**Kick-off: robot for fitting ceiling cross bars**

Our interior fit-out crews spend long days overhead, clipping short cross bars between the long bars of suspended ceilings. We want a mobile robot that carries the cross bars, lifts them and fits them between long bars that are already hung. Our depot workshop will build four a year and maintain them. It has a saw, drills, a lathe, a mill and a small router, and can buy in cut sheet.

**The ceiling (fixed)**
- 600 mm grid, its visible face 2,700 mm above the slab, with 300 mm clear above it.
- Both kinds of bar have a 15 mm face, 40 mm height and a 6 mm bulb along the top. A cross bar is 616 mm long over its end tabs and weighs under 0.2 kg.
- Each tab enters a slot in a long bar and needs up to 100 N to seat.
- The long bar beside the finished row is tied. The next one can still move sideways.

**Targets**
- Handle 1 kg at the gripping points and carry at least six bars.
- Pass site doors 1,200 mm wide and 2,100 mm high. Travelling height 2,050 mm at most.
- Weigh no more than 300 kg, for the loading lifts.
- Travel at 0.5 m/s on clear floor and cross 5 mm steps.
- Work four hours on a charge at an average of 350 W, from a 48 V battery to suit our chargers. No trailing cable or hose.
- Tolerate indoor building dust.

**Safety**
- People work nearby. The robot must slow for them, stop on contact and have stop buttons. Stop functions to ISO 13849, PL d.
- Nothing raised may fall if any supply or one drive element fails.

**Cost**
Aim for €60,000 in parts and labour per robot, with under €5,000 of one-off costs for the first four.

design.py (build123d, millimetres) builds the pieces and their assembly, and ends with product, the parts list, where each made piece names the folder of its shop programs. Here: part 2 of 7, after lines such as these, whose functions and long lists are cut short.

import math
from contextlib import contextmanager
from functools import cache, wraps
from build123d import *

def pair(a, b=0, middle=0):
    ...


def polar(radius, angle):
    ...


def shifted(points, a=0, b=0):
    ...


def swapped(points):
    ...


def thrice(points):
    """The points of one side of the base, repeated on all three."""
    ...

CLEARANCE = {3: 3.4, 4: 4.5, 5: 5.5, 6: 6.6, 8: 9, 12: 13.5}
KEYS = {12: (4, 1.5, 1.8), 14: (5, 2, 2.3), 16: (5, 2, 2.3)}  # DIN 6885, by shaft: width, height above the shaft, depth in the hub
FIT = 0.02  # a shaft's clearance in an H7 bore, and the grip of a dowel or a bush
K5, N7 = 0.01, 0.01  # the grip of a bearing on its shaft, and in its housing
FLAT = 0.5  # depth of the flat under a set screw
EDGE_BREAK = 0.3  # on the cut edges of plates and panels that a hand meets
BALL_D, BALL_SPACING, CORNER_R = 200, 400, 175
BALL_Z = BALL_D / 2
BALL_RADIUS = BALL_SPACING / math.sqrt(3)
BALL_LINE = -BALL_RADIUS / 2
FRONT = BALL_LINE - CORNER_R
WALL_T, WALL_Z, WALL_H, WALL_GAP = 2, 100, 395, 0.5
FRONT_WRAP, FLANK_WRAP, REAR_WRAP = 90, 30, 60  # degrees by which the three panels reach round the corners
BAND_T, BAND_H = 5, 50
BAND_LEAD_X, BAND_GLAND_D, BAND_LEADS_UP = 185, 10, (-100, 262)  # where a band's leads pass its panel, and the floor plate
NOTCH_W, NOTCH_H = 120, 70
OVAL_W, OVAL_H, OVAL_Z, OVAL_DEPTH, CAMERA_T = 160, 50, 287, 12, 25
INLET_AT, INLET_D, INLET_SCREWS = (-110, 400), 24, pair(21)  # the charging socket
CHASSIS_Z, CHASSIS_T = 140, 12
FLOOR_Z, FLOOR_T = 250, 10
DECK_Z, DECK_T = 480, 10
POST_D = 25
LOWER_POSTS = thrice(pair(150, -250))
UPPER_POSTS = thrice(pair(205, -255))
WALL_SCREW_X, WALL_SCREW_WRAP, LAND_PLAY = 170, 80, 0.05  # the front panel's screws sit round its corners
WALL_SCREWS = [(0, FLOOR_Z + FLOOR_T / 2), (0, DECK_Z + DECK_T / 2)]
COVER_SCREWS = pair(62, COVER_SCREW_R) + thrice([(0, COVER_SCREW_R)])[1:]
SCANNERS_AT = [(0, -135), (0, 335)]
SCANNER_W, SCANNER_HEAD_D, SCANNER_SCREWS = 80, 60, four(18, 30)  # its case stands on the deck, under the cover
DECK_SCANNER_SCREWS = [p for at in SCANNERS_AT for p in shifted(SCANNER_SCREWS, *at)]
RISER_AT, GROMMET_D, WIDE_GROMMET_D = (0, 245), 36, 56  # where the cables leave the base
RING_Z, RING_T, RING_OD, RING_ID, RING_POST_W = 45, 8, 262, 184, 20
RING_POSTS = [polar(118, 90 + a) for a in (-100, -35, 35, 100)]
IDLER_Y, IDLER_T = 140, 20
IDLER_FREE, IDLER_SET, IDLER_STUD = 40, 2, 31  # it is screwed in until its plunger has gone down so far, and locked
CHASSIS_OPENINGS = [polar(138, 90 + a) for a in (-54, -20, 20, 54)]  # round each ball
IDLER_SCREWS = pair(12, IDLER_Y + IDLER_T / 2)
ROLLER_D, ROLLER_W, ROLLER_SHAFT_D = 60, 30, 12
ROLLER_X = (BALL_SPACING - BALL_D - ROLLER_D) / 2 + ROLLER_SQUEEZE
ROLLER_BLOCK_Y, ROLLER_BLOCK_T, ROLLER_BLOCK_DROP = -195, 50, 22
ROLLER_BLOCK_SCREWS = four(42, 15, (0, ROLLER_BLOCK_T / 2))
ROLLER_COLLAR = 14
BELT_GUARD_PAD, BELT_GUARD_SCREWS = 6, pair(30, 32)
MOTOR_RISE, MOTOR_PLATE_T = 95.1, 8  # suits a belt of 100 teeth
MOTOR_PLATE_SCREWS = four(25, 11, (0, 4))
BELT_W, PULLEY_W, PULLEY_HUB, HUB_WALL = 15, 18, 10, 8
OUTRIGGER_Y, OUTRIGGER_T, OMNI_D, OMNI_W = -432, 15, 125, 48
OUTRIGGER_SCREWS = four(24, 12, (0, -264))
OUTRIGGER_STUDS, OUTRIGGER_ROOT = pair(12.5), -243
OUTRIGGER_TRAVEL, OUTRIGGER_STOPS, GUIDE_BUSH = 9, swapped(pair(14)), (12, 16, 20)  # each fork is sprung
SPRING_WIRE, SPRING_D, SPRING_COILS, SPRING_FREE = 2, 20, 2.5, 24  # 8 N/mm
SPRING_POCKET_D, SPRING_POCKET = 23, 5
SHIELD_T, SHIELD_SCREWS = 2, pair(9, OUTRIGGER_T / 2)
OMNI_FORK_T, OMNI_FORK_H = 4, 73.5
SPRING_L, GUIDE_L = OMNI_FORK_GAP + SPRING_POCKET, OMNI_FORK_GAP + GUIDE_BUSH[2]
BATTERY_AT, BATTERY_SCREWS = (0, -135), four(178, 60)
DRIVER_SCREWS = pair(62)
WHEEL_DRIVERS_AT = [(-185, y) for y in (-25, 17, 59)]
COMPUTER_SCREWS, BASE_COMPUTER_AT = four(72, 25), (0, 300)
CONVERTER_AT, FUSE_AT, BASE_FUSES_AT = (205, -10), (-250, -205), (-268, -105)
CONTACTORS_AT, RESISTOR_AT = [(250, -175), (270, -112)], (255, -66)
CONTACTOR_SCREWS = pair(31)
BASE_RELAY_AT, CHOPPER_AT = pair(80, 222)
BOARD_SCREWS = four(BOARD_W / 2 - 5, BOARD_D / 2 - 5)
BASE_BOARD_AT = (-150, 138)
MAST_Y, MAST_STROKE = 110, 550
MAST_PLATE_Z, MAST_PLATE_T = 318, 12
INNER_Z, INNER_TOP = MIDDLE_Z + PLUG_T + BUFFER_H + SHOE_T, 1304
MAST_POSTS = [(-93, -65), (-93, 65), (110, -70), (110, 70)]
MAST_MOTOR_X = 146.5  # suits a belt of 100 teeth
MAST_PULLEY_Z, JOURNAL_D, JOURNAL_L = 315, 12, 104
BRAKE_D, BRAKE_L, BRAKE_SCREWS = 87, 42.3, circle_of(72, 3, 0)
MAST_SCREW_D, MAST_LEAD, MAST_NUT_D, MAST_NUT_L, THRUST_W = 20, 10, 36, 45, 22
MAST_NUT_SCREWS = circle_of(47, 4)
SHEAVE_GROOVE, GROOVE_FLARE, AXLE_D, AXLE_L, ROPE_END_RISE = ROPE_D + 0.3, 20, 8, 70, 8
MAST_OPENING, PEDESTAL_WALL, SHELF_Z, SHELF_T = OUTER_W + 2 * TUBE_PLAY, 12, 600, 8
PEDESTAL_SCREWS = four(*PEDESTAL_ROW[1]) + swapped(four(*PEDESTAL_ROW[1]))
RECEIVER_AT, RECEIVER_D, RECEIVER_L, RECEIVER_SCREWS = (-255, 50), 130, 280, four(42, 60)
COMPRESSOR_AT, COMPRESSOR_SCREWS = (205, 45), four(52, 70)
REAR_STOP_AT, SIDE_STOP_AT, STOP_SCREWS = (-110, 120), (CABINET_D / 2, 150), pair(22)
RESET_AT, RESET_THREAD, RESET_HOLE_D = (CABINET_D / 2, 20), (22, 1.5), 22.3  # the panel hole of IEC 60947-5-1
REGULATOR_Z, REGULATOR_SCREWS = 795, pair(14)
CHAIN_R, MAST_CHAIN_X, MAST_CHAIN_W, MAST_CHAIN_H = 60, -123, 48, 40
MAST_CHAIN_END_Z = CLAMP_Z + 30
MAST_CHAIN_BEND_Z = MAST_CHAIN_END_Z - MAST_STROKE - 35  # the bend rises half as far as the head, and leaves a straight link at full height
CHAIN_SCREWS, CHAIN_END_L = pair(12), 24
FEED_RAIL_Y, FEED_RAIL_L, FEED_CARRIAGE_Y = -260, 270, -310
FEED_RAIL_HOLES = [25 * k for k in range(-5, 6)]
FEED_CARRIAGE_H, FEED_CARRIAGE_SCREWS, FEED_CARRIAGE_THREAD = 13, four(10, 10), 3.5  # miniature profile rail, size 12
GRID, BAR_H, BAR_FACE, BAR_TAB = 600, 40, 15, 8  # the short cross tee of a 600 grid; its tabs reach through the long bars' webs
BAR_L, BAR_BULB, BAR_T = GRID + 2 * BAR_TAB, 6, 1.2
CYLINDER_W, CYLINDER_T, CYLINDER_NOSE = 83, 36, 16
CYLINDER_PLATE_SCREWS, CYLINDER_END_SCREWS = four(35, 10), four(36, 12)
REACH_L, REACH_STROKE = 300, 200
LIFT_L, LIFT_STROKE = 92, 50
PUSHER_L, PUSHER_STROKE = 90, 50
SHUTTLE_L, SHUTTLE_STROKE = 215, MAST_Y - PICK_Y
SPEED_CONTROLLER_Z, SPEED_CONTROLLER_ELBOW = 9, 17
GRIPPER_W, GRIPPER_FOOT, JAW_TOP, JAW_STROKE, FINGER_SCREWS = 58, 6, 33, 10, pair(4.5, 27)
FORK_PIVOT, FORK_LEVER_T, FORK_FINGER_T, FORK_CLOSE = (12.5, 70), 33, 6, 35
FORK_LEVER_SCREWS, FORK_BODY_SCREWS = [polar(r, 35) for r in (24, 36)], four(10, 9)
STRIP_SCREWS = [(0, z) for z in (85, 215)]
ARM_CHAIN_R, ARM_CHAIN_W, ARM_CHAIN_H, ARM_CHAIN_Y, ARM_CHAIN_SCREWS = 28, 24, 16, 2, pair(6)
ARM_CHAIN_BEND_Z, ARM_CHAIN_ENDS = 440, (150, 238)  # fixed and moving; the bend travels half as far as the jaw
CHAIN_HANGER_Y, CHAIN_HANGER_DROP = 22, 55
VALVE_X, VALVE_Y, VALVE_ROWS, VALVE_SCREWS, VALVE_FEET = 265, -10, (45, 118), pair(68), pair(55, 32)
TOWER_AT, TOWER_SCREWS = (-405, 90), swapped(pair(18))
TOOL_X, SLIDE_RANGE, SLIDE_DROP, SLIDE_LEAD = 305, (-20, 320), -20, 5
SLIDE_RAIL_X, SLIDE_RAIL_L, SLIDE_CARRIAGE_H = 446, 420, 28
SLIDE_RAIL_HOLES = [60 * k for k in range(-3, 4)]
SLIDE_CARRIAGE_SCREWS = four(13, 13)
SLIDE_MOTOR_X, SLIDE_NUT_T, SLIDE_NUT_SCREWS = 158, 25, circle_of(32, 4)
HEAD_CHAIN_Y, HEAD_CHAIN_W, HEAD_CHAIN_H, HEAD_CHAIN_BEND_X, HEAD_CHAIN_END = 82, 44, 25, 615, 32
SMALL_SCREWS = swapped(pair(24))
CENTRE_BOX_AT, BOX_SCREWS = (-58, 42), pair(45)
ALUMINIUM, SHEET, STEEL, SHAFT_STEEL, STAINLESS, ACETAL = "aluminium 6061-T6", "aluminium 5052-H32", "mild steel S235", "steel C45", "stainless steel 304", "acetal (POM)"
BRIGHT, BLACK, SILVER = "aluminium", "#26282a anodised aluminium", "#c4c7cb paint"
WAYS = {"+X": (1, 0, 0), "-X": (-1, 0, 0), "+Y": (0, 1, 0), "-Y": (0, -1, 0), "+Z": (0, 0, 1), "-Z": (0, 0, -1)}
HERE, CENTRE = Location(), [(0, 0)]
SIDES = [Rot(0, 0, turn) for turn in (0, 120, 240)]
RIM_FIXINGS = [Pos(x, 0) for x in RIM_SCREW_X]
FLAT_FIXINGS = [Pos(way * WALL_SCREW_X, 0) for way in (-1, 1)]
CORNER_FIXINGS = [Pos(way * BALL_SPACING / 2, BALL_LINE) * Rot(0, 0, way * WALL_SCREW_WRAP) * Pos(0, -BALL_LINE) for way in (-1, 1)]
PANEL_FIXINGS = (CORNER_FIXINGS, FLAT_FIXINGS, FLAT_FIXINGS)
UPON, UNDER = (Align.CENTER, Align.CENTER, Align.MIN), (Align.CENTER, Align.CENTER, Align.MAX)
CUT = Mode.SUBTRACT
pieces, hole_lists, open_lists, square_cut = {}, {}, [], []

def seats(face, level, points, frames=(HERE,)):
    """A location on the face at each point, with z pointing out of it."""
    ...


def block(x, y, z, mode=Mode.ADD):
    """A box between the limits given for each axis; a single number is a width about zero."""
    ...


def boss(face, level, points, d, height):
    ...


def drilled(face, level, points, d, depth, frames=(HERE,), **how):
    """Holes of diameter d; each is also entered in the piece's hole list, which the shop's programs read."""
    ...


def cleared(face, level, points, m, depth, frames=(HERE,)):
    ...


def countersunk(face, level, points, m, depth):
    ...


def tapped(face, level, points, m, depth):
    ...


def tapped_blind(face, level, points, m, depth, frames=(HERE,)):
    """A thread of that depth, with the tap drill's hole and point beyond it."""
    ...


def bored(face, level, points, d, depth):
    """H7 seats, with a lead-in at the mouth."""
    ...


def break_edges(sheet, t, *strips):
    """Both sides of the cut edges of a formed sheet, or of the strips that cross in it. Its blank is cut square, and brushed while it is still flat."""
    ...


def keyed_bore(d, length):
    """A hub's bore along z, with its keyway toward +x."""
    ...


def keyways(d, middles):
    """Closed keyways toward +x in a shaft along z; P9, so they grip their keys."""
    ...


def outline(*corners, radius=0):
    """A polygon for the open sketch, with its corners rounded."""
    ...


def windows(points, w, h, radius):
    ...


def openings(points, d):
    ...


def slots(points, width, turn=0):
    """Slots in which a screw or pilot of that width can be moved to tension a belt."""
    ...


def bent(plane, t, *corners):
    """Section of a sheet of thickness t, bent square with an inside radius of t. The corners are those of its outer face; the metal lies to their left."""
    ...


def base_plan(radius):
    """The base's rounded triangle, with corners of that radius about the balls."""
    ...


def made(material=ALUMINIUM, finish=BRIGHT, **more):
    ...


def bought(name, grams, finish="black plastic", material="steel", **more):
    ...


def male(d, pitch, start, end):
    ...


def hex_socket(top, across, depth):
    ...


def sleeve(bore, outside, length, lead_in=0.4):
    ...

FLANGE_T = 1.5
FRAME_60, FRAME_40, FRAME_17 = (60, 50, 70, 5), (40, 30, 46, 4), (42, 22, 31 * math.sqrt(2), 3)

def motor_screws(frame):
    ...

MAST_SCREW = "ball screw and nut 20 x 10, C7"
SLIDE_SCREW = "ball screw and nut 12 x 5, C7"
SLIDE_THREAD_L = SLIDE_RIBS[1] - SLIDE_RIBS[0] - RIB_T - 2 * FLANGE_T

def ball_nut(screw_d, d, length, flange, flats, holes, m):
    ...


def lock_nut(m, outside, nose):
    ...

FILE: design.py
@bought(MAST_SCREW, 330, "grey steel")
def make_mast_nut():
    return ball_nut(MAST_SCREW_D, MAST_NUT_D, MAST_NUT_L, 58, 46, MAST_NUT_SCREWS, 5)


@bought("bearing lock nut M15 x 1", 14, "blackened steel", threads=[{**male(15, 1, 0, 7), "male": False}])
def make_mast_lock_nut():
    return lock_nut(15, 25, 21)


@bought(SLIDE_SCREW, 380, "bright steel", threads=[male(10, 1, -15, -26)])
def make_slide_screw():
    with BuildPart() as screw:
        Cylinder(6, SLIDE_THREAD_L, align=UPON)
        boss("+Z", -26, CENTRE, 10, SLIDE_THREAD_L + 34)
        Cylinder(4, 44, align=UNDER)
        block((4 - FLAT, 5), 8, (-44, -30), CUT)
    return screw.part


@bought(SLIDE_SCREW, 137, "grey steel")
def make_slide_nut():
    return ball_nut(12, 24, 25, 40, 30, SLIDE_NUT_SCREWS, 4)


@bought("bearing lock nut M10 x 1", 8, "blackened steel", threads=[{**male(10, 1, 0, 7), "male": False}])
def make_slide_lock_nut():
    return lock_nut(10, 18, 13.5)


COUPLING_SCREWS = [(0, -9), (0, 9)]


@bought("helical beam coupling 20 x 28, bores 8", 18, BRIGHT, "aluminium")
def make_coupling():
    with BuildPart() as coupling:
        Cylinder(10, 28)
        Cylinder(4, 28, mode=CUT)
        tapped("+X", 10, COUPLING_SCREWS, 4, 7)
    return coupling.part


# ---- Belts and pulleys, HTD 5M, drawn without their teeth

def pulley_d(teeth):
    return teeth * 5 / math.pi - 1.14


def pulley(teeth, bore):
    with BuildPart() as wheel:
        Cylinder(pulley_d(teeth) / 2, PULLEY_W, align=UPON)
        for level in (0, PULLEY_W - 1):
            boss("+Z", level, CENTRE, pulley_d(teeth) + 6, 1)
        boss("+Z", PULLEY_W, CENTRE, bore + 2 * HUB_WALL, PULLEY_HUB)
        keyed_bore(bore, 80)
        tapped("+X", bore / 2 + HUB_WALL, [(0, PULLEY_W + PULLEY_HUB / 2)], 5, HUB_WALL - KEYS[bore][1])
    return wheel.part


def belt(wheels):
    """An endless belt round wheels (x, y, teeth), listed anticlockwise."""
    with BuildPart() as band:
        with BuildSketch():
            for grown, mode in ((2.2, Mode.ADD), (0, CUT)):
                discs, tangents = [(Vector(x, y), pulley_d(teeth) / 2 + grown) for x, y, teeth in wheels], []
                for (a, ra), (b, rb) in zip(discs, discs[1:] + discs[:1]):
                    out = (b - a).normalized().rotate(Axis.Z, -math.degrees(math.acos((ra - rb) / (b - a).length)))
                    tangents.append((a + out * ra, b + out * rb))
                with BuildLine():
                    for (start, end), (following, _) in zip(tangents, tangents[1:] + tangents[:1]):
                        Line(start, end)
                        TangentArc(end, following, tangent=end - start)
                make_face(mode=mode)
        extrude(amount=BELT_W)
    return band.part


@bought("timing pulley HTD 5M, 24 teeth, 15 mm belt, bore 12 with keyway", 60, BRIGHT, "aluminium")
def make_roller_pulley():
    return pulley(24, ROLLER_SHAFT_D)


@bought("timing pulley HTD 5M, 24 teeth, 15 mm belt, bore 14 with keyway", 58, BRIGHT, "aluminium")
def make_wheel_motor_pulley():
    return pulley(24, 14)


@bought("timing pulley HTD 5M, 20 teeth, 15 mm belt, bore 14 with keyway", 42, BRIGHT, "aluminium")
def make_mast_motor_pulley():
    return pulley(20, 14)


@bought("timing pulley HTD 5M, 60 teeth, 15 mm belt, bore 12 with keyway", 350, BRIGHT, "aluminium")
def make_mast_pulley():
    return pulley(60, JOURNAL_D)


@bought("timing belt HTD 5M, 15 wide, endless, 100 teeth", 30, "black rubber", "rubber")
def make_roller_belt():
    return belt([(-ROLLER_X, 0, 24), (ROLLER_X, 0, 24), (0, MOTOR_RISE, 24)])


@bought("timing belt HTD 5M, 15 wide, endless, 500 long", 30, "black rubber", "rubber")
def make_mast_belt():
    return belt([(0, 0, 60), (MAST_MOTOR_X, 0, 20)])


# ---- Profile rails, along x, on z = 0

FEED_RAIL = "profile rail and carriage miniature 12, long, 270 long, 3.7 kN"
SLIDE_RAIL = "profile rail and carriage 15, standard, 420 long, 11.4 kN"


def rail_section(w, h, play=0):
    half = [(w / 2 + play, 0), (w / 2 + play, 0.45 * h), (0.38 * w + play, 0.58 * h), (0.38 * w + play, 0.68 * h), (w / 2 + play, 0.8 * h), (w / 2 + play, h + play)]
    with BuildSketch(Plane.YZ, mode=Mode.PRIVATE) as section:
        outline(*half, *[(-y, z) for y, z in reversed(half)])
    return section.sketch


def rail(w, h, length, holes, m, sink):
    with BuildPart() as bar:
        extrude(rail_section(w, h), length / 2, both=True)
        cleared("+Z", h, [(x, 0) for x in holes], m, h)
        drilled("+Z", h, [(x, 0) for x in holes], 1.5 * m + 1.5, sink)
    return bar.part


def carriage(w, h, size, screws, m, deep):
    length, width, top = size
    with BuildPart() as runner:
        block(0.68 * length, width, (0.35 * h, top))
        block(length, width - 1, (0.35 * h, top - 1))  # end caps with their wipers
        extrude(rail_section(w, h, 0.1), length, both=True, mode=CUT)
        tapped("+Z", top, screws, m, deep)
    return runner.part


@bought(FEED_RAIL, 175, "ground steel")
def make_feed_rail():
    return rail(12, 8, FEED_RAIL_L, FEED_RAIL_HOLES, 3, 4)


@bought(FEED_RAIL, 54, "ground steel")
def make_feed_carriage():
    return carriage(12, 8, (45, 27, FEED_CARRIAGE_H), FEED_CARRIAGE_SCREWS, 3, FEED_CARRIAGE_THREAD)


@bought(SLIDE_RAIL, 640, "ground steel")
def make_slide_rail():
    return rail(15, 15, SLIDE_RAIL_L, SLIDE_RAIL_HOLES, 4, 5.3)


@bought(SLIDE_RAIL, 180, "ground steel")
def make_slide_carriage():
    return carriage(15, 15, (61, 34, SLIDE_CARRIAGE_H), SLIDE_CARRIAGE_SCREWS, 4, 5)


# ---- Air cylinders, bore 20, with two guide rods: the body stands on z = 0, its back is +y

def cylinder_back_screws(length):
    return [(x, z) for z in (14, length - 14) for x in (-15.5, 15.5)]


def cylinder_ports(length):
    """Heights of the push-in fittings, M5, for out and in, of the plug of the switches or sensor, and of the rod lock's fitting."""
    return 20, length - 20, min(50, length / 2), length - 50


def cylinder_body(length, stroke, tail=False, back=True, throttled=False):
    """If it is throttled, its two ports are left open for speed controllers."""
    with BuildPart() as body:
        block(CYLINDER_W, CYLINDER_T, (0, length))
        for x in (-20, 0, 20):  # grooves for the reed switches
            block((x - 2.5, x + 2.5), (-CYLINDER_T / 2, 4 - CYLINDER_T / 2), (0, length), CUT)
        drilled("+Z", length, pair(27), 12.1, length)
        drilled("+Z", length, CENTRE, 10.1, length if tail else 12)
        drilled("+Z", length - 12, CENTRE, 20, stroke + 10)
        if back:
            tapped("+Y", CYLINDER_T / 2, cylinder_back_screws(length), 5, 10)
        if tail:
            tapped("+X", CYLINDER_W / 2, STRIP_SCREWS, 4, 7)
        else:
            tapped("-Z", 0, CYLINDER_END_SCREWS, 5, 10)
        ports = [(0, z) for z in cylinder_ports(length)[:3 + tail]]
        boss("-X", -CYLINDER_W / 2, ports[2 * throttled:], 10, 10)
        if throttled:
            tapped("-X", -CYLINDER_W / 2, ports[:2], 5, 6)
    return body.part


def cylinder_rod(length, stroke, tail=0):
    piston = length - 22 - stroke
    with BuildPart() as rod:
        block(81, 30, (length + 6, length + CYLINDER_NOSE))
        boss("-Z", length + 6, pair(27), 12, length + 5 + tail)
        boss("-Z", length + 6, CENTRE, 10, length + 6 + (tail or -piston))
        boss("+Z", piston, CENTRE, 19.9, 10)
        tapped("+Z", length + CYLINDER_NOSE, CYLINDER_PLATE_SCREWS, 5, 10)
    return rod.part


@bought("meter-out air speed controller M5, swivel elbow for 4 mm tube, with lock nut", 7, "#d9d9d4 plastic", "brass", threads=[male(5, 0.8, 0, -4)])
def make_speed_controller():
    with BuildPart() as elbow:
        Cylinder(4.5, 15, align=UPON)
        boss("-Z", 0, CENTRE, 5, 4)
        boss("+Y", 0, [(0, SPEED_CONTROLLER_Z)], 8, SPEED_CONTROLLER_ELBOW)
        with BuildSketch(Plane.XY.offset(15)):  # lock nut and needle
            RegularPolygon(3.5, 6, major_radius=False)
        extrude(amount=3)
        boss("+Z", 18, CENTRE, 5, 8)
    return elbow.part


REACH_CYLINDER = "guided air cylinder 20 x 200, through rod, with cushions, position sensor 0 to 10 V and a spring rod lock for stops on the way"


@bought(REACH_CYLINDER, 1500, BRIGHT, "aluminium")
def make_reach_cylinder():
    return cylinder_body(REACH_L, REACH_STROKE, tail=True, throttled=True)


@bought(REACH_CYLINDER, 950, "chrome")
def make_reach_rod():
    return cylinder_rod(REACH_L, REACH_STROKE, tail=135)


LIFT_CYLINDER = f"air cylinder 20 x {LIFT_STROKE} with a slide table on a wide ball rail guide, 45 N m each way, and two reed switches"
LIFT_RAIL_W, LIFT_RAIL_Y, LIFT_TABLE_Y = 42, 23, (32, 40)


@bought(LIFT_CYLINDER, 610, BRIGHT, "aluminium")
def make_lift_cylinder():
    plain = cylinder_body(LIFT_L, LIFT_STROKE, back=False)
    with BuildPart() as body:
        add(plain)
        block(60, (CYLINDER_T / 2, LIFT_TABLE_Y[0] - 1), (LIFT_STROKE + 2, LIFT_L))  # ball carriage
        block(LIFT_RAIL_W + 0.1, (LIFT_RAIL_Y - 0.05, LIFT_TABLE_Y[0]), (0, LIFT_L), CUT)
    return body.part


@bought(LIFT_CYLINDER, 640, "chrome")
def make_lift_rod():
    top = LIFT_L + CYLINDER_NOSE
    with BuildPart() as table:
        add(cylinder_rod(LIFT_L, LIFT_STROKE))
        block(70, (15, LIFT_TABLE_Y[1]), (top - 10, top))
        block(70, LIFT_TABLE_Y, (2, top))
        block(LIFT_RAIL_W, (LIFT_RAIL_Y, LIFT_TABLE_Y[0]), (2, LIFT_L))
    return table.part


PUSHER_CYLINDER = f"guided air cylinder 20 x {PUSHER_STROKE}, with two reed switches"


@bought(PUSHER_CYLINDER, 520, BRIGHT, "aluminium")
def make_pusher_cylinder():
    return cylinder_body(PUSHER_L, PUSHER_STROKE)


@bought(PUSHER_CYLINDER, 285, "chrome")
def make_pusher_rod():
    return cylinder_rod(PUSHER_L, PUSHER_STROKE)


SHUTTLE_CYLINDER = f"guided air cylinder 20 x {SHUTTLE_STROKE}, the body of 175 with a spacer, with cushions and two reed switches"


@bought(SHUTTLE_CYLINDER, 1100, BRIGHT, "aluminium")
def make_shuttle_cylinder():
    return cylinder_body(SHUTTLE_L, SHUTTLE_STROKE, throttled=True)


@bought(SHUTTLE_CYLINDER, 560, "chrome")
def make_shuttle_rod():
    return cylinder_rod(SHUTTLE_L, SHUTTLE_STROKE)


GRIPPER = "parallel gripper with two air cylinders 20, rack and pinion, closed by springs, stroke 20, 90 N, with reed switches for open and gripping"
FORK = "angular gripper with oval air cylinder 32 and geared levers, closed by spring, 4 N m, with two reed switches"


@bought(GRIPPER, 300, "#8d9094 anodised aluminium", "aluminium")
def make_gripper():
    with BuildPart() as body:
        block(81, 30, (0, GRIPPER_FOOT))
        block(GRIPPER_W, 72, (0, 25))
        block(20.2, 64, (13.9, 21.1), CUT)
        block(8.2, 64, (21, 25), CUT)
        cleared("+Z", GRIPPER_FOOT, CYLINDER_PLATE_SCREWS, 5, GRIPPER_FOOT)
        boss("+X", GRIPPER_W / 2, [(-25, 15), (25, 15)], 8, 8)  # the switches' plug and the push-in fitting
    return body.part


@bought(GRIPPER, 45, "ground steel")
def make_gripper_jaw():
    with BuildPart() as jaw:
        block((0.2, 10), (JAW_STROKE - 32, 32), (14, 21))
        block((0.2, 4), (12, 32), (21, 25.1))
        block(18, (12, 32), (25.1, JAW_TOP))
        tapped("+Z", JAW_TOP, FINGER_SCREWS, 3, 6)
    return jaw.part


@bought(FORK, 330, BRIGHT, "aluminium")
def make_fork_body():
    x, z = FORK_PIVOT
    with BuildPart() as body:
        block(46, 32, (0, z + 11))
        block(46, 12.2, (z - 14, z + 11), CUT)
        drilled("+Y", 16, pair(x, z), 8.05, 32)
        tapped("-Z", 0, FORK_BODY_SCREWS, 5, 12)
        for groove in (-10, 10):  # for the reed switches
            block((groove - 2, groove + 2), (-16, -13.5), (14, z - 16), CUT)
        boss("+X", 23, [(0, 15), (0, 40)], 9, 9)  # push-in fitting and the switches' plug
    return body.part


def fork_lever(phase):
    with BuildPart() as lever:
        with BuildSketch(Plane.XZ):
            Circle(FORK_PIVOT[0] - 1.25)
            Rectangle(41, 12, rotation=35, align=(Align.MIN, Align.CENTER))
            with PolarLocations(FORK_PIVOT[0], 7, 162 + (phase - 3) * 360 / 25, 7 * 360 / 25):  # a sector of 7 teeth out of 25, module 1
                Polygon((-1.5, -0.9), (-0.5, -0.88), (0.1, -0.7), (0.95, -0.24), (0.95, 0.24), (0.1, 0.7), (-0.5, 0.88), (-1.5, 0.9), align=None)
        extrude(amount=6, both=True)
        with BuildSketch(Plane.XZ):
            with Locations(polar(30.5, 35)):
                Rectangle(21, 10, rotation=35)
        extrude(amount=FORK_LEVER_T / 2, both=True)
        boss("+Y", -16, CENTRE, 8, 32)
        tapped("+Y", FORK_LEVER_T / 2, FORK_LEVER_SCREWS, 4, FORK_LEVER_T)
    return lever.part


@bought(FORK, 70, "ground steel")
def make_fork_lever():
    return fork_lever(0.25)


@bought(FORK, 70, "ground steel")
def make_fork_mate_lever():
    return fork_lever(-0.25)


# ---- Running gear

@bought("drive ball 200, urethane on an aluminium core", 3600, "#2c3036 rubber", "polyurethane")
def make_ball():
    with BuildPart() as ball:
        Sphere(BALL_D / 2)
    return ball.part


ROLLER, TREAD_T = "drive roller 60 x 30, rubber tread on an aluminium hub, bore 12 with keyway", 8


@bought(ROLLER, 48, "#5a5d62 rubber", "rubber")
def make_roller_tread():
    with BuildPart() as tread:
        Cylinder(ROLLER_D / 2, ROLLER_W)
        chamfer(tread.edges().filter_by(GeomType.CIRCLE), 1.5)
        Cylinder(ROLLER_D / 2 - TREAD_T, ROLLER_W, mode=CUT)
    return tread.part


@bought(ROLLER, 125, BRIGHT, "aluminium")
def make_roller_hub():
    with BuildPart() as roller:
        Cylinder(ROLLER_D / 2 - TREAD_T, ROLLER_W)
        boss("+Z", ROLLER_W / 2, CENTRE, ROLLER_SHAFT_D + 2 * HUB_WALL, 12)
        boss("+Z", 0, CENTRE, 15.5, BALL_LINE - ROLLER_BLOCK_Y - ROLLER_BLOCK_T - FLANGE_T)
        keyed_bore(ROLLER_SHAFT_D, 80)
        tapped("+X", ROLLER_SHAFT_D / 2 + HUB_WALL, [(0, ROLLER_W / 2 + 6)], 5, HUB_WALL - KEYS[ROLLER_SHAFT_D][1])
    return roller.part


def ball_transfer(d, height, ball, m, stud):
    with BuildPart() as unit:
        Cylinder(d / 2, height - 0.3 * ball, align=UPON)
        with Locations((0, 0, height - ball / 2)):
            Sphere(ball / 2)
        boss("-Z", 0, CENTRE, m, stud)
    return unit.part


@bought("ball transfer unit 38 with M12 stud, 2.5 kN", 620, "zinc steel", threads=[male(12, 1.75, 0, -25)])
def make_ball_support():
    return ball_transfer(55, FLOOR_Z - BALL_D, 38, 12, 25)


@bought(f"spring-loaded ball transfer unit 19, {IDLER_FREE} high when free, 400 to 500 N over 5 of travel, M8 stud with hexagon socket", 160, "zinc steel", threads=[male(8, 1.25, 0, -IDLER_STUD)])
def make_ball_idler():
    plain = ball_transfer(30, IDLER_FREE - IDLER_SET, 19, 8, IDLER_STUD)
    with BuildPart() as unit:
        add(plain)
        hex_socket(4 - IDLER_STUD, 4, 4)
    return unit.part


OMNI = "omni wheel 125, double row, with ball bearings and axle sleeve, 1.2 kN"


@bought(OMNI, 950, "#55585a steel", "aluminium")
def make_omni_wheel():
    with BuildPart() as wheel:
        Cylinder(16, OMNI_W - 2)
        for level, start in ((-10.5, 0), (10.5, 30)):  # two rows of barrel rollers, half a pitch apart
            boss("+Z", level - 7, CENTRE, OMNI_D - 26, 14)
            with BuildSketch(Plane.XY.offset(level)):
                with PolarLocations(OMNI_D / 2 - 10, 6, start):
                    Rectangle(12, 40)
                Circle(OMNI_D / 2 - 1, mode=Mode.INTERSECT)
            extrude(amount=6, both=True)
            with BuildSketch(Plane.XY.offset(level)):
                with PolarLocations(OMNI_D / 2 - 10, 6, start):
                    Rectangle(22, 34)
                Circle(OMNI_D / 2, mode=Mode.INTERSECT)
            extrude(amount=9, both=True)
        Cylinder(7.05, OMNI_W, mode=CUT)
        Cylinder(10.05, 20.1, mode=CUT)
    return wheel.part


@bought(OMNI, 50, "bright steel")
def make_omni_sleeve():
    with BuildPart() as sleeve:
        Cylinder(7, OMNI_W)
        Cylinder(10, 20)
        Cylinder(4.1, OMNI_W, mode=CUT)
    return sleeve.part


@bought("swaged swivel terminal with M6 stud, for 4 mm wire rope", 20, "stainless steel", threads=[male(6, 1, 0, -19)])
def make_rope_end():
    with BuildPart() as end:
        Cylinder(4, 30, align=UPON)
        boss("-Z", 0, CENTRE, 6, 19)
    return end.part


@bought(f"shoulder screw {AXLE_D} x {AXLE_L}, M6", 36, "blackened steel", threads=[male(6, 1, -AXLE_L, -AXLE_L - 11)])
def make_sheave_axle():
    with BuildPart() as axle:
        boss("-Z", 0, CENTRE, AXLE_D - 2 * FIT, AXLE_L)
        boss("+Z", 0, CENTRE, 13, 5.5)
        boss("-Z", -AXLE_L, CENTRE, 6, 11)
        hex_socket(5.5, 4, 3)
    return axle.part


def cable_chain(w, h, lower, upper, radius=CHAIN_R, link=30):
    """A carrier band bent about the y axis; its two runs reach to -x by lower and upper."""
    def band(depth):
        with BuildSketch(Plane.XZ, mode=Mode.PRIVATE) as side:
            Circle(radius + depth / 2)
            Circle(radius - depth / 2, mode=CUT)
            Rectangle(4 * radius, 4 * radius, align=(Align.MAX, Align.CENTER), mode=CUT)
            for run, level in ((lower, -radius), (upper, radius)):
                with Locations((0, level)):
                    Rectangle(run, depth, align=(Align.MAX, Align.CENTER))
        return side.sketch
    with BuildPart() as chain:
        extrude(band(h), w / 2, both=True)
        extrude(band(h - 10), w / 2 - 4, both=True, mode=CUT)
        gaps = [Pos(-link * (k + 0.5), 0, level) for run, level in ((lower, -radius), (upper, radius)) for k in range(int(run / link))]
        with Locations(*gaps, *[Rot(0, a, 0) * Pos(0, 0, radius) for a in range(15, 180, 30)]):
            Box(link / 2, w - 8, h + 4, mode=CUT)
        drilled("+Y", w / 2, [(8 - lower, -radius), (8 - upper, radius)], 8, w)
    return chain.part


def chain_end(w, h, screws=swapped(CHAIN_SCREWS), m=4):
    with BuildPart() as bracket:
        block((-CHAIN_END_L / 2, CHAIN_END_L / 2 + 16), w + 4, h)
        block(CHAIN_END_L, w - 8, h - 10, CUT)
        block((CHAIN_END_L / 2, 2 * CHAIN_END_L), w, h, CUT)
        for face in ("-Y", "+Y"):  # studs that snap into the band
            boss(face, w / 2 if face == "-Y" else -w / 2, [(CHAIN_END_L / 2 + 8, 0)], 8, 0.8)
        tapped("+Z", h / 2, screws, m, 5)
    return bracket.part


MAST_CHAIN = "cable carrier 48 x 40, R 60, with end brackets"
HEAD_CHAIN = "cable carrier 44 x 25, R 60, with end brackets"
ARM_CHAIN = f"cable carrier {ARM_CHAIN_W} x {ARM_CHAIN_H}, R {ARM_CHAIN_R}, with end brackets"
ARM_CHAIN_RUNS = [ARM_CHAIN_BEND_Z - level - CHAIN_END_L / 2 for level in ARM_CHAIN_ENDS]
MAST_CHAIN_RUNS = [level - MAST_CHAIN_BEND_Z - CHAIN_END_L / 2 for level in (MAST_CHAIN_END_Z, INNER_TOP - CHAIN_HANGER_DROP)]
HEAD_CHAIN_RUNS = [HEAD_CHAIN_BEND_X - TOOL_X - HEAD_CHAIN_END - CHAIN_END_L / 2] * 2


@bought(MAST_CHAIN, 950, material="TPE")
def make_mast_chain():
    return cable_chain(MAST_CHAIN_W, MAST_CHAIN_H, *MAST_CHAIN_RUNS)


@bought(MAST_CHAIN, 25, material="PA6")
def make_mast_chain_end():
    return chain_end(MAST_CHAIN_W, MAST_CHAIN_H)


@bought(HEAD_CHAIN, 290, material="TPE")
def make_head_chain():
    return cable_chain(HEAD_CHAIN_W, HEAD_CHAIN_H, *HEAD_CHAIN_RUNS)


@bought(HEAD_CHAIN, 20, material="PA6")
def make_head_chain_end():
    return chain_end(HEAD_CHAIN_W, HEAD_CHAIN_H)


@bought(ARM_CHAIN, 90, material="TPE")
def make_arm_chain():
    return cable_chain(ARM_CHAIN_W, ARM_CHAIN_H, *ARM_CHAIN_RUNS, ARM_CHAIN_R, 16)


@bought(ARM_CHAIN, 8, material="PA6")
def make_arm_chain_end():
    return chain_end(ARM_CHAIN_W, ARM_CHAIN_H, ARM_CHAIN_SCREWS, 3)


# ---- Electric and air units. Each stands on z = 0 on a foot with screw holes.

def footed(w, d, h, screws, m, foot=3):
    """A case with rounded upright corners on a mounting foot."""
    with BuildSketch(mode=Mode.PRIVATE) as plan:
        RectangleRounded(w, d, min(w, d) / 10)
    extrude(plan.sketch, h)
    block(max(w - 8, 2 * screws[-1][0] + 2.6 * m), max(d - 8, 2 * screws[-1][1] + 2.6 * m), (0, foot))
    cleared("+Z", foot, screws, m, foot)


@bought("lithium iron phosphate battery 48 V 40 Ah, with protection board and thermistor", 20500, "#1f3d73 plastic")
def make_battery():
    with BuildPart() as pack:
        footed(330, 170, 185, BATTERY_SCREWS, 6, 4)
        boss("+Z", 185, pair(120, -50), 16, 10)  # poles
    return pack.part


@bought("servo driver 48 V 10 A, 30 A peak, CANopen in and out, two brake outputs of 24 V 1 A, two-channel safe torque off, safe brake control and safe speed limit", 380, "#34373b paint", "aluminium")
def make_servo_driver():
    with BuildPart() as driver:
        footed(110, 34, 70, DRIVER_SCREWS, 4)
        for x in (-32, 0, 32):  # plugs for the supply, the bus in and out, and motor and brake
            block((x - 12, x + 12), 12, (70, 80))
        for x in (-50, 50):  # and for the safety inputs, in and out
            block((x - 4, x + 4), 12, (70, 80))
    return driver.part


@bought("brake chopper 48 V with dump resistor 5 ohm, 600 W for 5 s, switches at 56 V, with thermal cut-out", 450, BRIGHT, "aluminium")
def make_chopper():
    with BuildPart() as chopper:
        footed(110, 34, 55, DRIVER_SCREWS, 4)
        with Locations((12, 0, 55)), GridLocations(10, 1, 7, 1):
            Box(5, 34, 20, mode=CUT)
        block((-46, -30), 12, (55, 63))
    return chopper.part


@bought("two-channel stepper driver 24 V 2 A, CANopen in and out, with enable input", 220, "#34373b paint", "aluminium")
def make_stepper_driver():
    with BuildPart() as driver:
        footed(110, 34, 50, DRIVER_SCREWS, 4)
        block(88, 12, (50, 60))
    return driver.part


@bought("fanless computer 24 V 40 W with graphics processor, CAN in and out with switchable 120 ohm terminator, USB, two Ethernet ports with PoE and wireless", 1100, "#45484d paint", "aluminium")
def make_computer():
    with BuildPart() as computer:
        footed(130, 75, 55, COMPUTER_SCREWS, 4)
        with Locations((0, 0, 55)), GridLocations(12, 1, 9, 1):
            Box(6, 75, 16, mode=CUT)
    return computer.part


@bought("DC converter 48 V to 24 V, 20 A, with a fused inlet and four fused outlets", 750, BRIGHT, "aluminium")
def make_converter():
    with BuildPart() as converter:
        footed(110, 62, 42, DRIVER_SCREWS, 4)
        block(96, 14, (42, 52))
    return converter.part


UNIT_H, UNIT_SOCKETS = 45, [13 * k - 45.5 for k in range(8)]


def socket_unit(count=8):
    """A case with a row of keyed sockets on top."""
    with BuildPart() as unit:
        footed(110, 34, UNIT_H, DRIVER_SCREWS, 4)
        for x in UNIT_SOCKETS[:count]:
            block((x - 5.5, x + 5.5), 14, (UNIT_H, UNIT_H + 8))
    return unit.part


@bought("fuse block 58 V 100 A, six blade fuses, with minus bar and cover", 220)
def make_fuse_block():
    return socket_unit()

RELAY_SOCKETS = [(x, y) for y in (-8, 8) for x in UNIT_SOCKETS[1:6]]


@bought("configurable safety relay 24 V 3 W, PL e: two-channel inputs for buttons, scanners and strips, monitored reset, prompt and delayed force-guided contacts, safe link", 280, "#e2b714 plastic", "PC")
def make_safety_relay():
    with BuildPart() as relay:
        footed(110, 34, UNIT_H, DRIVER_SCREWS, 4)
        with Locations(*seats("+Z", UNIT_H, RELAY_SOCKETS)):
            Box(11, 12, 8, align=UPON)
    return relay.part


@bought("CAN junction box with 24 V feed and 120 ohm terminator, seven sockets", 150, "#4b4f55 plastic")
def make_bus_junction():
    return socket_unit()


@bought("Ethernet switch 24 V 5 W, gigabit, five ports with PoE", 260, "#34373b paint", "aluminium")
def make_ethernet_switch():
    return socket_unit(6)


@bought("pre-charge resistor 47 ohm 50 W, aluminium housed", 35, "#c9a23a anodised aluminium", "aluminium")
def make_resistor():
    with BuildPart() as resistor:
        footed(50, 16, 16, CONTACTOR_SCREWS, 4)
        boss("+Z", 16, pair(18), 4, 6)
    return resistor.part


@bought("DC contactor 48 V 100 A, coil 24 V 2 W, with mirror contact", 380)
def make_contactor():
    with BuildPart() as contactor:
        footed(48, 48, 58, CONTACTOR_SCREWS, 4)
        boss("+Z", 58, pair(13), 10, 10)
    return contactor.part


@bought("bolt-down fuse 60 A 58 V in its holder", 90, "#b3261e plastic")
def make_fuse():
    with BuildPart() as fuse:
        footed(48, 26, 24, CONTACTOR_SCREWS, 4)
        boss("+Z", 24, pair(13), 10, 8)
    return fuse.part


@bought("battery isolator switch 100 A, panel mounted", 140, "#8c1c26 plastic")
def make_isolator():
    with BuildPart() as switch:
        Cylinder(19, 4, align=UPON)
        block(10, 34, (4, 18))
        boss("-Z", 0, CENTRE, 22, 36)
        cleared("+Z", 4, pair(15), 3, 4)
    return switch.part


@bought("charging socket 58 V 20 A, keyed, touch-proof, with fuse and cap", 60)
def make_charging_socket():
    with BuildPart() as socket:
        with BuildSketch():
            SlotOverall(56, 34)
        extrude(amount=8)
        boss("+Z", 8, CENTRE, 30, 8)
        boss("-Z", 0, CENTRE, INLET_D - 0.5, 24)
        tapped("-Z", 0, INLET_SCREWS, 4, 7)
    return socket.part


@bought("depth camera 5 V 2 W, 90 x 25 x 25", 75)
def make_depth_camera():
    with BuildPart() as camera:
        with BuildSketch():
            SlotOverall(90, 25)
        extrude(amount=CAMERA_T)
        tapped("-Z", 0, pair(22.5), 3, 6)
    return camera.part


@bought("safety laser scanner 24 V 5 W, 270 degrees, PL d, with two safety outputs, and Ethernet for its readings", 500)
def make_scanner():
    with BuildPart() as scanner:
        with BuildSketch():
            RectangleRounded(SCANNER_W, SCANNER_W, 8)
        extrude(amount=26)
        Cylinder(SCANNER_HEAD_D / 2, 48, align=UPON)
        with Locations((0, 0, 48)):
            Cone(SCANNER_HEAD_D / 2 - 3, SCANNER_HEAD_D / 2 - 8, 32, align=UPON)
        tapped("-Z", 0, SCANNER_SCREWS, 5, 12)
    return scanner.part


@bought("stainless air receiver 3 litres, 10 bar, with relief valve and drain", 1900, "#8a8884 steel", "stainless steel")
def make_receiver():
    radius, height = RECEIVER_D / 2, RECEIVER_D / 2 + 4
    with BuildPart() as tank:
        with BuildSketch(Plane.XY.offset(height)):
            SlotOverall(RECEIVER_L, RECEIVER_D, rotation=90)
            split(bisect_by=Plane.YZ)
        revolve(axis=Axis((0, 0, height), (0, 1, 0)))
        boss("+Y", radius - RECEIVER_L / 2 - 2, [(0, height)], RECEIVER_D + 2, 4)  # the welds of its two ends
        boss("-Y", RECEIVER_L / 2 - radius + 2, [(0, height)], RECEIVER_D + 2, 4)
        for y in (-60, 60):
            block(100, (y - 12, y + 12), (0, 7))
            block(50, (y - 12, y + 12), (0, 14))
        boss("+Z", height + radius - 3, swapped(pair(45)), 14, 18)  # inlet and outlet, G1/4
        tapped("-Z", 0, RECEIVER_SCREWS, 5, 7)
    return tank.part


@bought("oil-free compressor 24 V 150 W, 7 bar, with pressure switch, check valve and relay input, on rubber mounts", 4200, "#d8d8d4 paint", "aluminium")
def make_compressor():
    with BuildPart() as compressor:
        footed(88, 190, 12, COMPRESSOR_SCREWS, 5, 4)
        boss("+Y", -15, [(0, 50)], 80, 110)
        block(86, (-92, -15), (12, 88))
        with Locations((0, -54, 108)):
            Cylinder(24, 40)
        for level in (96, 106, 116, 126):  # cooling fins
            block(70, (-88, -20), (level, level + 4))
    return compressor.part


@bought("filter regulator G1/4 with gauge and shut-off valve, 0.5 MPa", 420, material="aluminium")
def make_regulator():
    with BuildPart() as unit:  # its foot is z = 0, its gauge points to +y
        block(42, 44, (0, 122))
        boss("+Y", 22, [(0, 102)], 20, 10)
        boss("+Y", 32, [(0, 102)], 44, 12)
        boss("-Y", -22, [(0, 102)], 24, 32)
        tapped("-Z", 0, REGULATOR_SCREWS, 4, 8)
    return unit.part


@bought("digital pressure switch and precision regulator 24 V 1 W, G1/8", 380, "#77797c paint", "aluminium")
def make_pressure_unit():
    with BuildPart() as unit:
        block(40, 30, (0, 95))
        block(64, 50, (95, 150))
        boss("+Z", 150, CENTRE, 30, 28)
        boss("+Y", 25, [(0, 122)], 42, 14)
        tapped("-Z", 0, REGULATOR_SCREWS, 4, 8)
    return unit.part


VALVE_PORTS = [(-45 + 18 * k, y) for k in range(6) for y in (-12, 12)]


@bought("valve manifold, six solenoid valves 24 V 0.4 W, 5/3 with closed or exhaust centre or twin 3/2, 4 mm push-in ports, CANopen", 620, "#3d4a4a paint", "aluminium")
def make_valve_manifold():
    with BuildPart() as manifold:
        footed(122, 62, 22, VALVE_SCREWS, 4)
        with Locations((0, 0, 22)), GridLocations(18, 1, 6, 1):
            Box(15, 58, 26, align=UPON)
        boss("+Z", 48, VALVE_PORTS, 9, 8)
    return manifold.part


TOWER = "signal tower 50, 24 V 3 W, red, amber and green"
TOWER_POLE, TOWER_TIER = 112, 33


@bought(TOWER, 190)
def make_tower_base():
    with BuildPart() as base:
        Cylinder(26, 8, align=UPON)
        Cylinder(11, TOWER_POLE, align=UPON)
        boss("-Z", TOWER_POLE, CENTRE, 50, 46)
        tapped("-Z", 0, TOWER_SCREWS, 4, 7)
    return base.part


def tower_lens(height=TOWER_TIER):
    with BuildPart() as lens:
        Cylinder(25, height, align=UPON)
        chamfer(lens.edges().filter_by(GeomType.CIRCLE), 1)
    return lens.part


@bought(TOWER, 35, "#b01e24 plastic", "PC")
def make_red_lamp():
    return tower_lens()


@bought(TOWER, 35, "#d9701a plastic", "PC")
def make_amber_lamp():
    return tower_lens()


@bought(TOWER, 35, "#0f8a50 plastic", "PC")
def make_green_lamp():
    return tower_lens()


@bought(TOWER, 10, "#c9cfc9 plastic", "PC")
def make_tower_cap():
    return tower_lens(11)


STOP = "emergency stop station, two NC contacts"


@bought(STOP, 150, "#e2b714 plastic", "PC")
def make_stop_box():
    with BuildPart() as box:
        with BuildSketch():
            RectangleRounded(68, 68, 6)
        extrude(amount=50)
        tapped("-Z", 0, STOP_SCREWS, 4, 8)
    return box.part


@bought(STOP, 30, "#c0201c plastic", "PC")
def make_stop_button():
    with BuildPart() as button:
        Cylinder(13, 16, align=UPON)
        boss("+Z", 16, CENTRE, 40, 13)
        fillet(button.edges().sort_by(Axis.Z)[-1], 6)
    return button.part


@bought("push button 22, flush, blue, lit 24 V, one NO contact", 45, "#1f5fbf plastic", "PC", threads=[male(*RESET_THREAD, 0, -18)])
def make_reset_button():
    with BuildPart() as button:
        Cylinder(14.75, 11, align=UPON)
        chamfer(button.edges().sort_by(Axis.Z)[-1], 2.2)
        drilled("+Z", 11, CENTRE, 22.5, 0.5)
        boss("-Z", 0, CENTRE, RESET_THREAD[0], 18)
        boss("-Z", 0, CENTRE, 19, 45)  # contact and lamp, with their plug
    return button.part


@bought("panel nut M22 x 1.5", 6, "chrome", "brass", threads=[{**male(*RESET_THREAD, 0, 5), "male": False}])
def make_reset_nut():
    with BuildPart() as nut:
        with BuildSketch():
            RegularPolygon(13.5, 6, major_radius=False)
            openings(CENTRE, RESET_THREAD[0])
        extrude(amount=5)
    return nut.part


@bought("camera 3 W with wide lens and ring light, GigE with PoE", 160)
def make_camera():
    with BuildPart() as camera:  # its side lies on z = 0; it looks along +y
        block(44, 44, (0, 52))
        chamfer(camera.edges().filter_by(Axis.X), 7)
        boss("+Y", 22, [(0, 26)], 36, 14)
        tapped("-Z", 0, CENTRE, 5, 10)
    return camera.part


@bought("laser distance sensor 24 V 1 W, 100 to 400 mm", 110, "#303236 plastic")
def make_laser_sensor():
    with BuildPart() as sensor:
        footed(32, 36, 62, SMALL_SCREWS, 4)
        boss("+Z", 62, swapped(pair(8)), 11, 2)
    return sensor.part


THROTTLE_PORTS = [(-42 + 28 * k, y) for k in range(4) for y in (-8, 8)]
THROTTLE_INLETS = [(14 * k - 49, 17) for k in range(8)]  # in its side, in the outlets' order
SENSOR_SOCKETS = [(-45 + 18 * k, y) for k in range(6) for y in (-11, 11)]


@bought("block of eight air speed controllers, each inlet under its own outlet, 4 mm push-in ports", 210, "#9a9da1 anodised aluminium", "aluminium")
def make_throttle_block():
    with BuildPart() as unit:
        footed(110, 34, 34, SMALL_SCREWS, 4, 4)
        boss("+Z", 34, THROTTLE_PORTS, 9, 18)
        boss("+Y", 17, THROTTLE_INLETS, 9, 2)
    return unit.part


@bought("sensor box 24 V, CANopen, twelve M8 sockets of two inputs each", 240, "#4b4f55 plastic")
def make_sensor_box():
    with BuildPart() as box:
        block(120, 50, (0, 48))
        chamfer(box.edges().filter_by(Axis.Z), 6)
        boss("+Z", 48, SENSOR_SOCKETS, 10, 14)
        tapped("-Z", 0, BOX_SCREWS, 4, 8)
    return box.part


@bought("photoelectric sensor 24 V 0.5 W", 45, "#3a3d42 plastic")
def make_photo_sensor():
    with BuildPart() as sensor:
        footed(18, 34, 44, SMALL_SCREWS, 4)
        boss("+Z", 44, CENTRE, 12, 10)
    return sensor.part


@bought("photoelectric sensor 24 V 0.5 W, side lens, 20 to 100 mm", 45, "#3a3d42 plastic")
def make_bar_sensor():
    with BuildPart() as sensor:
        footed(18, 34, 54, SMALL_SCREWS, 4)
        boss("-X", -9, [(0, 42)], 12, 4)
    return sensor.part


@bought("inductive proximity switch M8 x 1, 24 V, 4 mm on all metals", 16, "chrome", "brass", threads=[male(8, 1, 6, -22)])
def make_home_switch():
    with BuildPart() as switch:
        boss("-Z", 6, CENTRE, 8, 28)
        boss("-Z", -22, CENTRE, 6, 6)
    return switch.part


@bought("thin nut M8 x 1", 3, "chrome", "brass", threads=[{**male(8, 1, 0, 4), "male": False}])
def make_switch_nut():
    with BuildPart() as nut:
        with BuildSketch():
            RegularPolygon(6.5, 6, major_radius=False)
            openings(CENTRE, 8)
        extrude(amount=4)
    return nut.part


def lidded_box():
    with BuildPart() as box:
        with BuildSketch():
            RectangleRounded(130, 100, 10)
        extrude(amount=95)
        chamfer(box.edges().group_by(Axis.Z)[-1], 4)
        tapped("-Z", 0, BOX_SCREWS, 4, 8)
    return box.part


@bought("terminal box 130 x 100 x 95, with glands, feed-through terminals and an Ethernet coupler", 480, "#232427 plastic", "PC")
def make_terminal_box():
    return lidded_box()


@bought("input box 130 x 100 x 95, 24 V 2 W, CANopen, eight inputs", 480, "#232427 plastic", "PC")
def make_input_box():
    return lidded_box()


@bought("cross tee 15 x 40 for a 600 grid", 170, "#b9bab6 paint", prop=True)
def make_cross_tee():
    with BuildPart() as tee:  # it lies face up in the rack, on its bulb
        block(GRID - BAR_FACE, BAR_BULB, (0, 10))
        block(GRID - BAR_FACE, BAR_T, (0, BAR_H))
        block(GRID - BAR_FACE, BAR_FACE, (BAR_H - BAR_T, BAR_H))
        block(BAR_L, BAR_T, (BAR_H / 2 - 6, BAR_H / 2 + 6))
    return tee.part


# ---- Made pieces: the base

def round_post(d, length, m):
    with BuildPart() as post:
        Cylinder(d / 2, length, align=UPON)
        tapped_blind("+Z", length, CENTRE, m, 2.25 * m)
        tapped_blind("-Z", 0, CENTRE, m, 2.25 * m)
    return post.part


def turned_screws(points, at):
    """The screws of a unit that stands a quarter turn round."""
    return shifted(swapped(points), *at)


@made(STEEL, "#3a3c40 paint")
def make_chassis_plate():
    with BuildPart() as plate:
        with BuildSketch():
            add(base_plan(CORNER_R - WALL_T - WALL_GAP))
            openings(thrice([(0, BALL_RADIUS)]), BALL_D - 8)
            openings(CENTRE, 220)
            openings(thrice(shifted(CHASSIS_OPENINGS, 0, BALL_RADIUS)), 40)
            with PolarLocations(19.5 - ROLLER_BLOCK_Y, 3, 270):  # for the belts
                RectangleRounded(40, 144, 6, mode=CUT)
        extrude(amount=CHASSIS_T)
        cleared("+Z", CHASSIS_T, thrice(shifted(RING_POSTS + IDLER_SCREWS, 0, BALL_RADIUS) + shifted(ROLLER_BLOCK_SCREWS, 0, ROLLER_BLOCK_Y)), 6, CHASSIS_T)
        cleared("+Z", CHASSIS_T, LOWER_POSTS, 8, CHASSIS_T)
        tapped("+Z", CHASSIS_T, thrice(OUTRIGGER_SCREWS), 8, CHASSIS_T)
        square_cut.append(plate.part)  # outline and openings are brushed; screws cover the small holes
        chamfer([edge for edge in plate.edges().filter_by(Plane.XY) if not edge.is_closed or edge.radius > 10], EDGE_BREAK)
    return plate.part


@made()
def make_roller_block():
    top = CHASSIS_Z - BALL_Z
    with BuildPart() as housing:
        block(2 * ROLLER_X + 44, (0, ROLLER_BLOCK_T), (-ROLLER_BLOCK_DROP, top))
        bored("-Y", 0, pair(ROLLER_X), 24 - N7, ROLLER_BLOCK_T)
        tapped_blind("+Z", top, ROLLER_BLOCK_SCREWS, 6, 15)
        tapped_blind("-Y", 0, MOTOR_PLATE_SCREWS, 6, 14)
        tapped_blind("-Z", -ROLLER_BLOCK_DROP, BELT_GUARD_SCREWS, 4, 12)
    return housing.part


@made("PA12", "#1d1e21 plastic")
def make_belt_guard():
    wall, width, depth = 2.5, 196, 49
    bottom, top = -ROLLER_BLOCK_DROP - BELT_GUARD_PAD, CHASSIS_Z - BALL_Z - 1
    with BuildPart() as guard:
        block(width, (-depth, 0), (bottom, top))
        block(width - 2 * wall, (wall - depth, 0), (bottom + wall, top), CUT)
        block(90, (0, 42), (bottom, -ROLLER_BLOCK_DROP))
        cleared("-Z", bottom, BELT_GUARD_SCREWS, 4, BELT_GUARD_PAD)
    return guard.part


ROLLER_Z = ROLLER_BLOCK_Y - BALL_LINE  # along the roller's shaft, from the block's outer face
PULLEY_Z = FLANGE_T + ROLLER_COLLAR
PULLEY_SCREW = PULLEY_W + PULLEY_HUB / 2
ROLLER_KEYS = (-65, 32)


@made(SHAFT_STEEL, "bright steel")
def make_roller_shaft():
    start, end = round(ROLLER_Z - ROLLER_W / 2), PULLEY_Z + PULLEY_W + PULLEY_HUB
    with BuildPart() as shaft:
        boss("+Z", start, CENTRE, ROLLER_SHAFT_D - FIT, end - start)
        chamfer(shaft.edges().filter_by(GeomType.CIRCLE), 0.4)
        boss("+Z", FLANGE_T, CENTRE, 15.5, ROLLER_COLLAR)
        keyways(ROLLER_SHAFT_D, ROLLER_KEYS)
    return shaft.part


@made()
def make_wheel_motor_plate():
    with BuildPart() as plate:
        with BuildSketch(Plane.XZ):
            outline((-36, -ROLLER_BLOCK_DROP), (36, -ROLLER_BLOCK_DROP), (36, MOTOR_RISE + 36), (-36, MOTOR_RISE + 36), radius=6)
            slots(MOTOR_PLATE_SCREWS, CLEARANCE[6], 90)
        extrude(amount=MOTOR_PLATE_T)
        bored("+Y", 0, [(0, MOTOR_RISE)], FRAME_60[1], MOTOR_PLATE_T)
        tapped("+Y", 0, shifted(motor_screws(FRAME_60), 0, MOTOR_RISE), 5, MOTOR_PLATE_T)
    return plate.part


@made()
def make_idler_bracket():
    top = CHASSIS_Z - BALL_Z
    with BuildPart() as bracket:
        block(40, IDLER_T, (-18, top))
        tapped_blind("+Z", top, shifted(IDLER_SCREWS, 0, -IDLER_Y - IDLER_T / 2), 6, 15)
        tapped("-Y", -IDLER_T / 2, CENTRE, 8, IDLER_T)
    return bracket.part


@made()
def make_guard_ring():
    with BuildPart() as ring:
        with BuildSketch():
            Circle(RING_OD / 2)
            openings(CENTRE, RING_ID)
        extrude(amount=RING_T)
        countersunk("-Z", 0, RING_POSTS, 6, RING_T)
    return ring.part


@made()
def make_ring_post():
    length = CHASSIS_Z - RING_Z - RING_T
    with BuildPart() as post:
        block(RING_POST_W, RING_POST_W, (0, length))
        tapped_blind("+Z", length, CENTRE, 6, 15)
        tapped_blind("-Z", 0, CENTRE, 6, 14)
    return post.part


@made()
def make_lower_post():
    return round_post(POST_D, FLOOR_Z - CHASSIS_Z - CHASSIS_T, 8)


@made()
def make_upper_post():
    return round_post(POST_D, DECK_Z - FLOOR_Z - FLOOR_T, 8)


@made()
def make_mast_post():
    return round_post(POST_D, MAST_PLATE_Z - FLOOR_Z - FLOOR_T, 8)


def wall_lands(thickness, *more):
    """Ears with threads for the panels' screws; between them a plate stays clear of the panels."""
    fixings = [side * at for side, spots in zip(SIDES, PANEL_FIXINGS) for at in spots] + list(more)
    with BuildSketch(mode=Mode.PRIVATE) as ears:
        with Locations(*[at * Pos(0, FRONT + 10) for at in fixings]):
            Rectangle(30, 30)
        add(base_plan(CORNER_R - WALL_T - LAND_PLAY), mode=Mode.INTERSECT)
    extrude(ears.sketch, thickness, dir=WAYS["+Z"])
    tapped_blind("-Y", FRONT + WALL_T + LAND_PLAY, [(0, thickness / 2)], 4, 10, fixings)


@made()
def make_floor_plate():
    units = [(DRIVER_SCREWS, at) for at in (*WHEEL_DRIVERS_AT, CONVERTER_AT, BASE_RELAY_AT, CHOPPER_AT)] + [(CONTACTOR_SCREWS, at) for at in (*CONTACTORS_AT, RESISTOR_AT, FUSE_AT)]
    units += [(COMPUTER_SCREWS, BASE_COMPUTER_AT), (swapped(DRIVER_SCREWS), BASE_FUSES_AT)]
    with BuildPart() as plate:
        with BuildSketch():
            add(base_plan(CORNER_R - 15))
            with Locations((0, MAST_Y / 2)):  # for the wheel motors' cables and the mast's brake
                SlotCenterToCenter(MAST_Y, BRAKE_D + 9, 90, mode=CUT)
            windows([BATTERY_AT], 270, 110, 20)
            windows([(175, 88)], 80, 85, 20)
            windows([BASE_COMPUTER_AT], 110, 56, 20)
            openings([BAND_LEADS_UP], 16)
        extrude(amount=FLOOR_T)
        wall_lands(FLOOR_T)
        cleared("+Z", FLOOR_T, LOWER_POSTS + UPPER_POSTS + shifted(MAST_POSTS, 0, MAST_Y), 8, FLOOR_T)
        cleared("+Z", FLOOR_T, thrice([(0, BALL_RADIUS)]), 12, FLOOR_T)
        tapped("+Z", FLOOR_T, shifted(BATTERY_SCREWS, *BATTERY_AT), 6, FLOOR_T)
        tapped("+Z", FLOOR_T, [p for screws, at in units for p in shifted(screws, *at)], 4, FLOOR_T)
        tapped("+Z", FLOOR_T, turned_screws(BOARD_SCREWS, BASE_BOARD_AT), 3, FLOOR_T)
    return plate.part


@made()
def make_deck_plate():
    with BuildPart() as plate:
        with BuildSketch():
            add(base_plan(CORNER_R - WALL_T - 2 * WALL_GAP))
            windows([(0, MAST_Y)], MAST_OPENING, MAST_OPENING, 3)
            windows(pair(130, -135), 200, 190, 30)
            windows(pair(170, 60), 100, 120, 30)
            windows(pair(142, 185), 60, 80, 20)
            windows(pair(315, -135), 50, 100, 20)
            openings([RISER_AT], WIDE_GROMMET_D)
            openings(SCANNERS_AT, 20)
        extrude(amount=DECK_T)
        wall_lands(DECK_T, *RIM_FIXINGS)
        cleared("+Z", DECK_T, UPPER_POSTS, 8, DECK_T)
        cleared("+Z", DECK_T, shifted(PEDESTAL_SCREWS, 0, MAST_Y), 5, DECK_T)
        cleared("+Z", DECK_T, COVER_SCREWS + DECK_SCANNER_SCREWS, 5, DECK_T)
    return plate.part


@made()
def make_outrigger_arm():
    with BuildPart() as arm:
        with BuildSketch():
            outline((-35, -22), (35, -22), (35, OUTRIGGER_ROOT - OUTRIGGER_Y), (-35, OUTRIGGER_ROOT - OUTRIGGER_Y), radius=5)
            windows([(0, 72)], 34, 80, 12)
        extrude(amount=OUTRIGGER_T)
        cleared("+Z", OUTRIGGER_T, shifted(OUTRIGGER_SCREWS, 0, -OUTRIGGER_Y), 8, OUTRIGGER_T)
        bored("+Z", OUTRIGGER_T, OUTRIGGER_STUDS, GUIDE_BUSH[1] - FIT, OUTRIGGER_T)
        drilled("-Z", 0, OUTRIGGER_STUDS, SPRING_POCKET_D, SPRING_POCKET)
        tapped("+Z", OUTRIGGER_T, OUTRIGGER_STOPS, 8, OUTRIGGER_T)
        tapped_blind("+Y", OUTRIGGER_ROOT - OUTRIGGER_Y, SHIELD_SCREWS, 4, 10)
    return arm.part


@made(STAINLESS, "stainless steel")
def make_guide_sleeve():
    with BuildPart() as guide:
        Cylinder(GUIDE_BUSH[0] / 2 - 2 * FIT, GUIDE_L, align=UPON)
        chamfer(guide.edges().filter_by(GeomType.CIRCLE), 0.4)
        drilled("+Z", GUIDE_L, CENTRE, 8.2, GUIDE_L)
    return guide.part


@made("spring steel", "blackened steel")
def make_outrigger_spring():  # it holds the fork on its keeper nuts with 24 N, and gives 98 N at the stop screws
    return sleeve(SPRING_D - SPRING_WIRE, SPRING_D + SPRING_WIRE, SPRING_L, 0)


@made(SHEET, BLACK)
def make_belt_shield():  # it stands between a panel's notch and the belt
    with BuildPart() as shield:
        with BuildSketch(Plane.XZ):
            outline((-100, 1), (100, 1), (100, 90), (-100, 90), radius=6)
        extrude(amount=-SHIELD_T)
        cleared("-Y", 0, SHIELD_SCREWS, 4, SHIELD_T)
    return shield.part


@made(STAINLESS, "stainless steel")
def make_omni_fork():
    x = OMNI_W / 2 + OMNI_FORK_T
    with BuildPart() as fork:
        extrude(bent(Plane.XZ, OMNI_FORK_T, (x, -14), (x, OMNI_FORK_H), (-x, OMNI_FORK_H), (-x, -14)), 20, both=True)
        cleared("+Z", OMNI_FORK_H, OUTRIGGER_STUDS, 8, OMNI_FORK_T)
        drilled("+X", x, CENTRE, 8.2, 2 * x)
    return fork.part


def shell_strip(inner, outer, left, right):
    """Plan of one side of the shell, from seam to seam; it reaches round its corners by the angles left and right."""
    with BuildSketch(mode=Mode.PRIVATE) as strip:
        add(base_plan(outer))
        add(base_plan(inner), mode=CUT)
        for way, wrap in ((-1, left), (1, right)):
            with Locations(Pos(way * BALL_SPACING / 2, BALL_LINE) * Rot(0, 0, way * wrap - 90) * Pos(CORNER_R, 0)):
                Rectangle(30, WALL_GAP, mode=CUT)
    return min(strip.faces(), key=lambda face: face.distance_to((0, FRONT)))


def panel(left, right, fixings=FLAT_FIXINGS):
    """The cover stands on standoffs, clear of the panels, so that each comes off by its own screws."""
    extrude(shell_strip(CORNER_R - WALL_T, CORNER_R, left, right), WALL_H - WALL_GAP, dir=WAYS["+Z"])
    block(NOTCH_W, (FRONT, FRONT + WALL_T), (0, NOTCH_H), CUT)
    cleared("-Y", FRONT, shifted(WALL_SCREWS, 0, -WALL_Z), 4, 2 * WALL_T, fixings)
    drilled("-Y", FRONT, pair(BAND_LEAD_X, BAND_H / 2), BAND_GLAND_D + 0.5, WALL_T)


@made(SHEET, SILVER)
def make_front_panel():
    with BuildPart() as wall:
        panel(FRONT_WRAP, FRONT_WRAP, CORNER_FIXINGS)
        cleared("-Y", FRONT, shifted(WALL_SCREWS[1:], 0, -WALL_Z), 4, WALL_T, RIM_FIXINGS)
        with BuildSketch(Plane.XZ.offset(-FRONT)):
            with Locations((0, OVAL_Z - WALL_Z)):
                SlotOverall(OVAL_W + 0.8, OVAL_H + 0.8)
        extrude(amount=-WALL_T, mode=CUT)
        break_edges(wall, WALL_T)
    return wall.part


@made(SHEET, SILVER)
def make_right_panel():
    at = (INLET_AT[0], INLET_AT[1] - WALL_Z)
    with BuildPart() as wall:
        panel(FLANK_WRAP, REAR_WRAP)
        drilled("-Y", FRONT, [at], INLET_D, WALL_T)
        cleared("-Y", FRONT, shifted(INLET_SCREWS, *at), 4, WALL_T)
        break_edges(wall, WALL_T)
    return wall.part
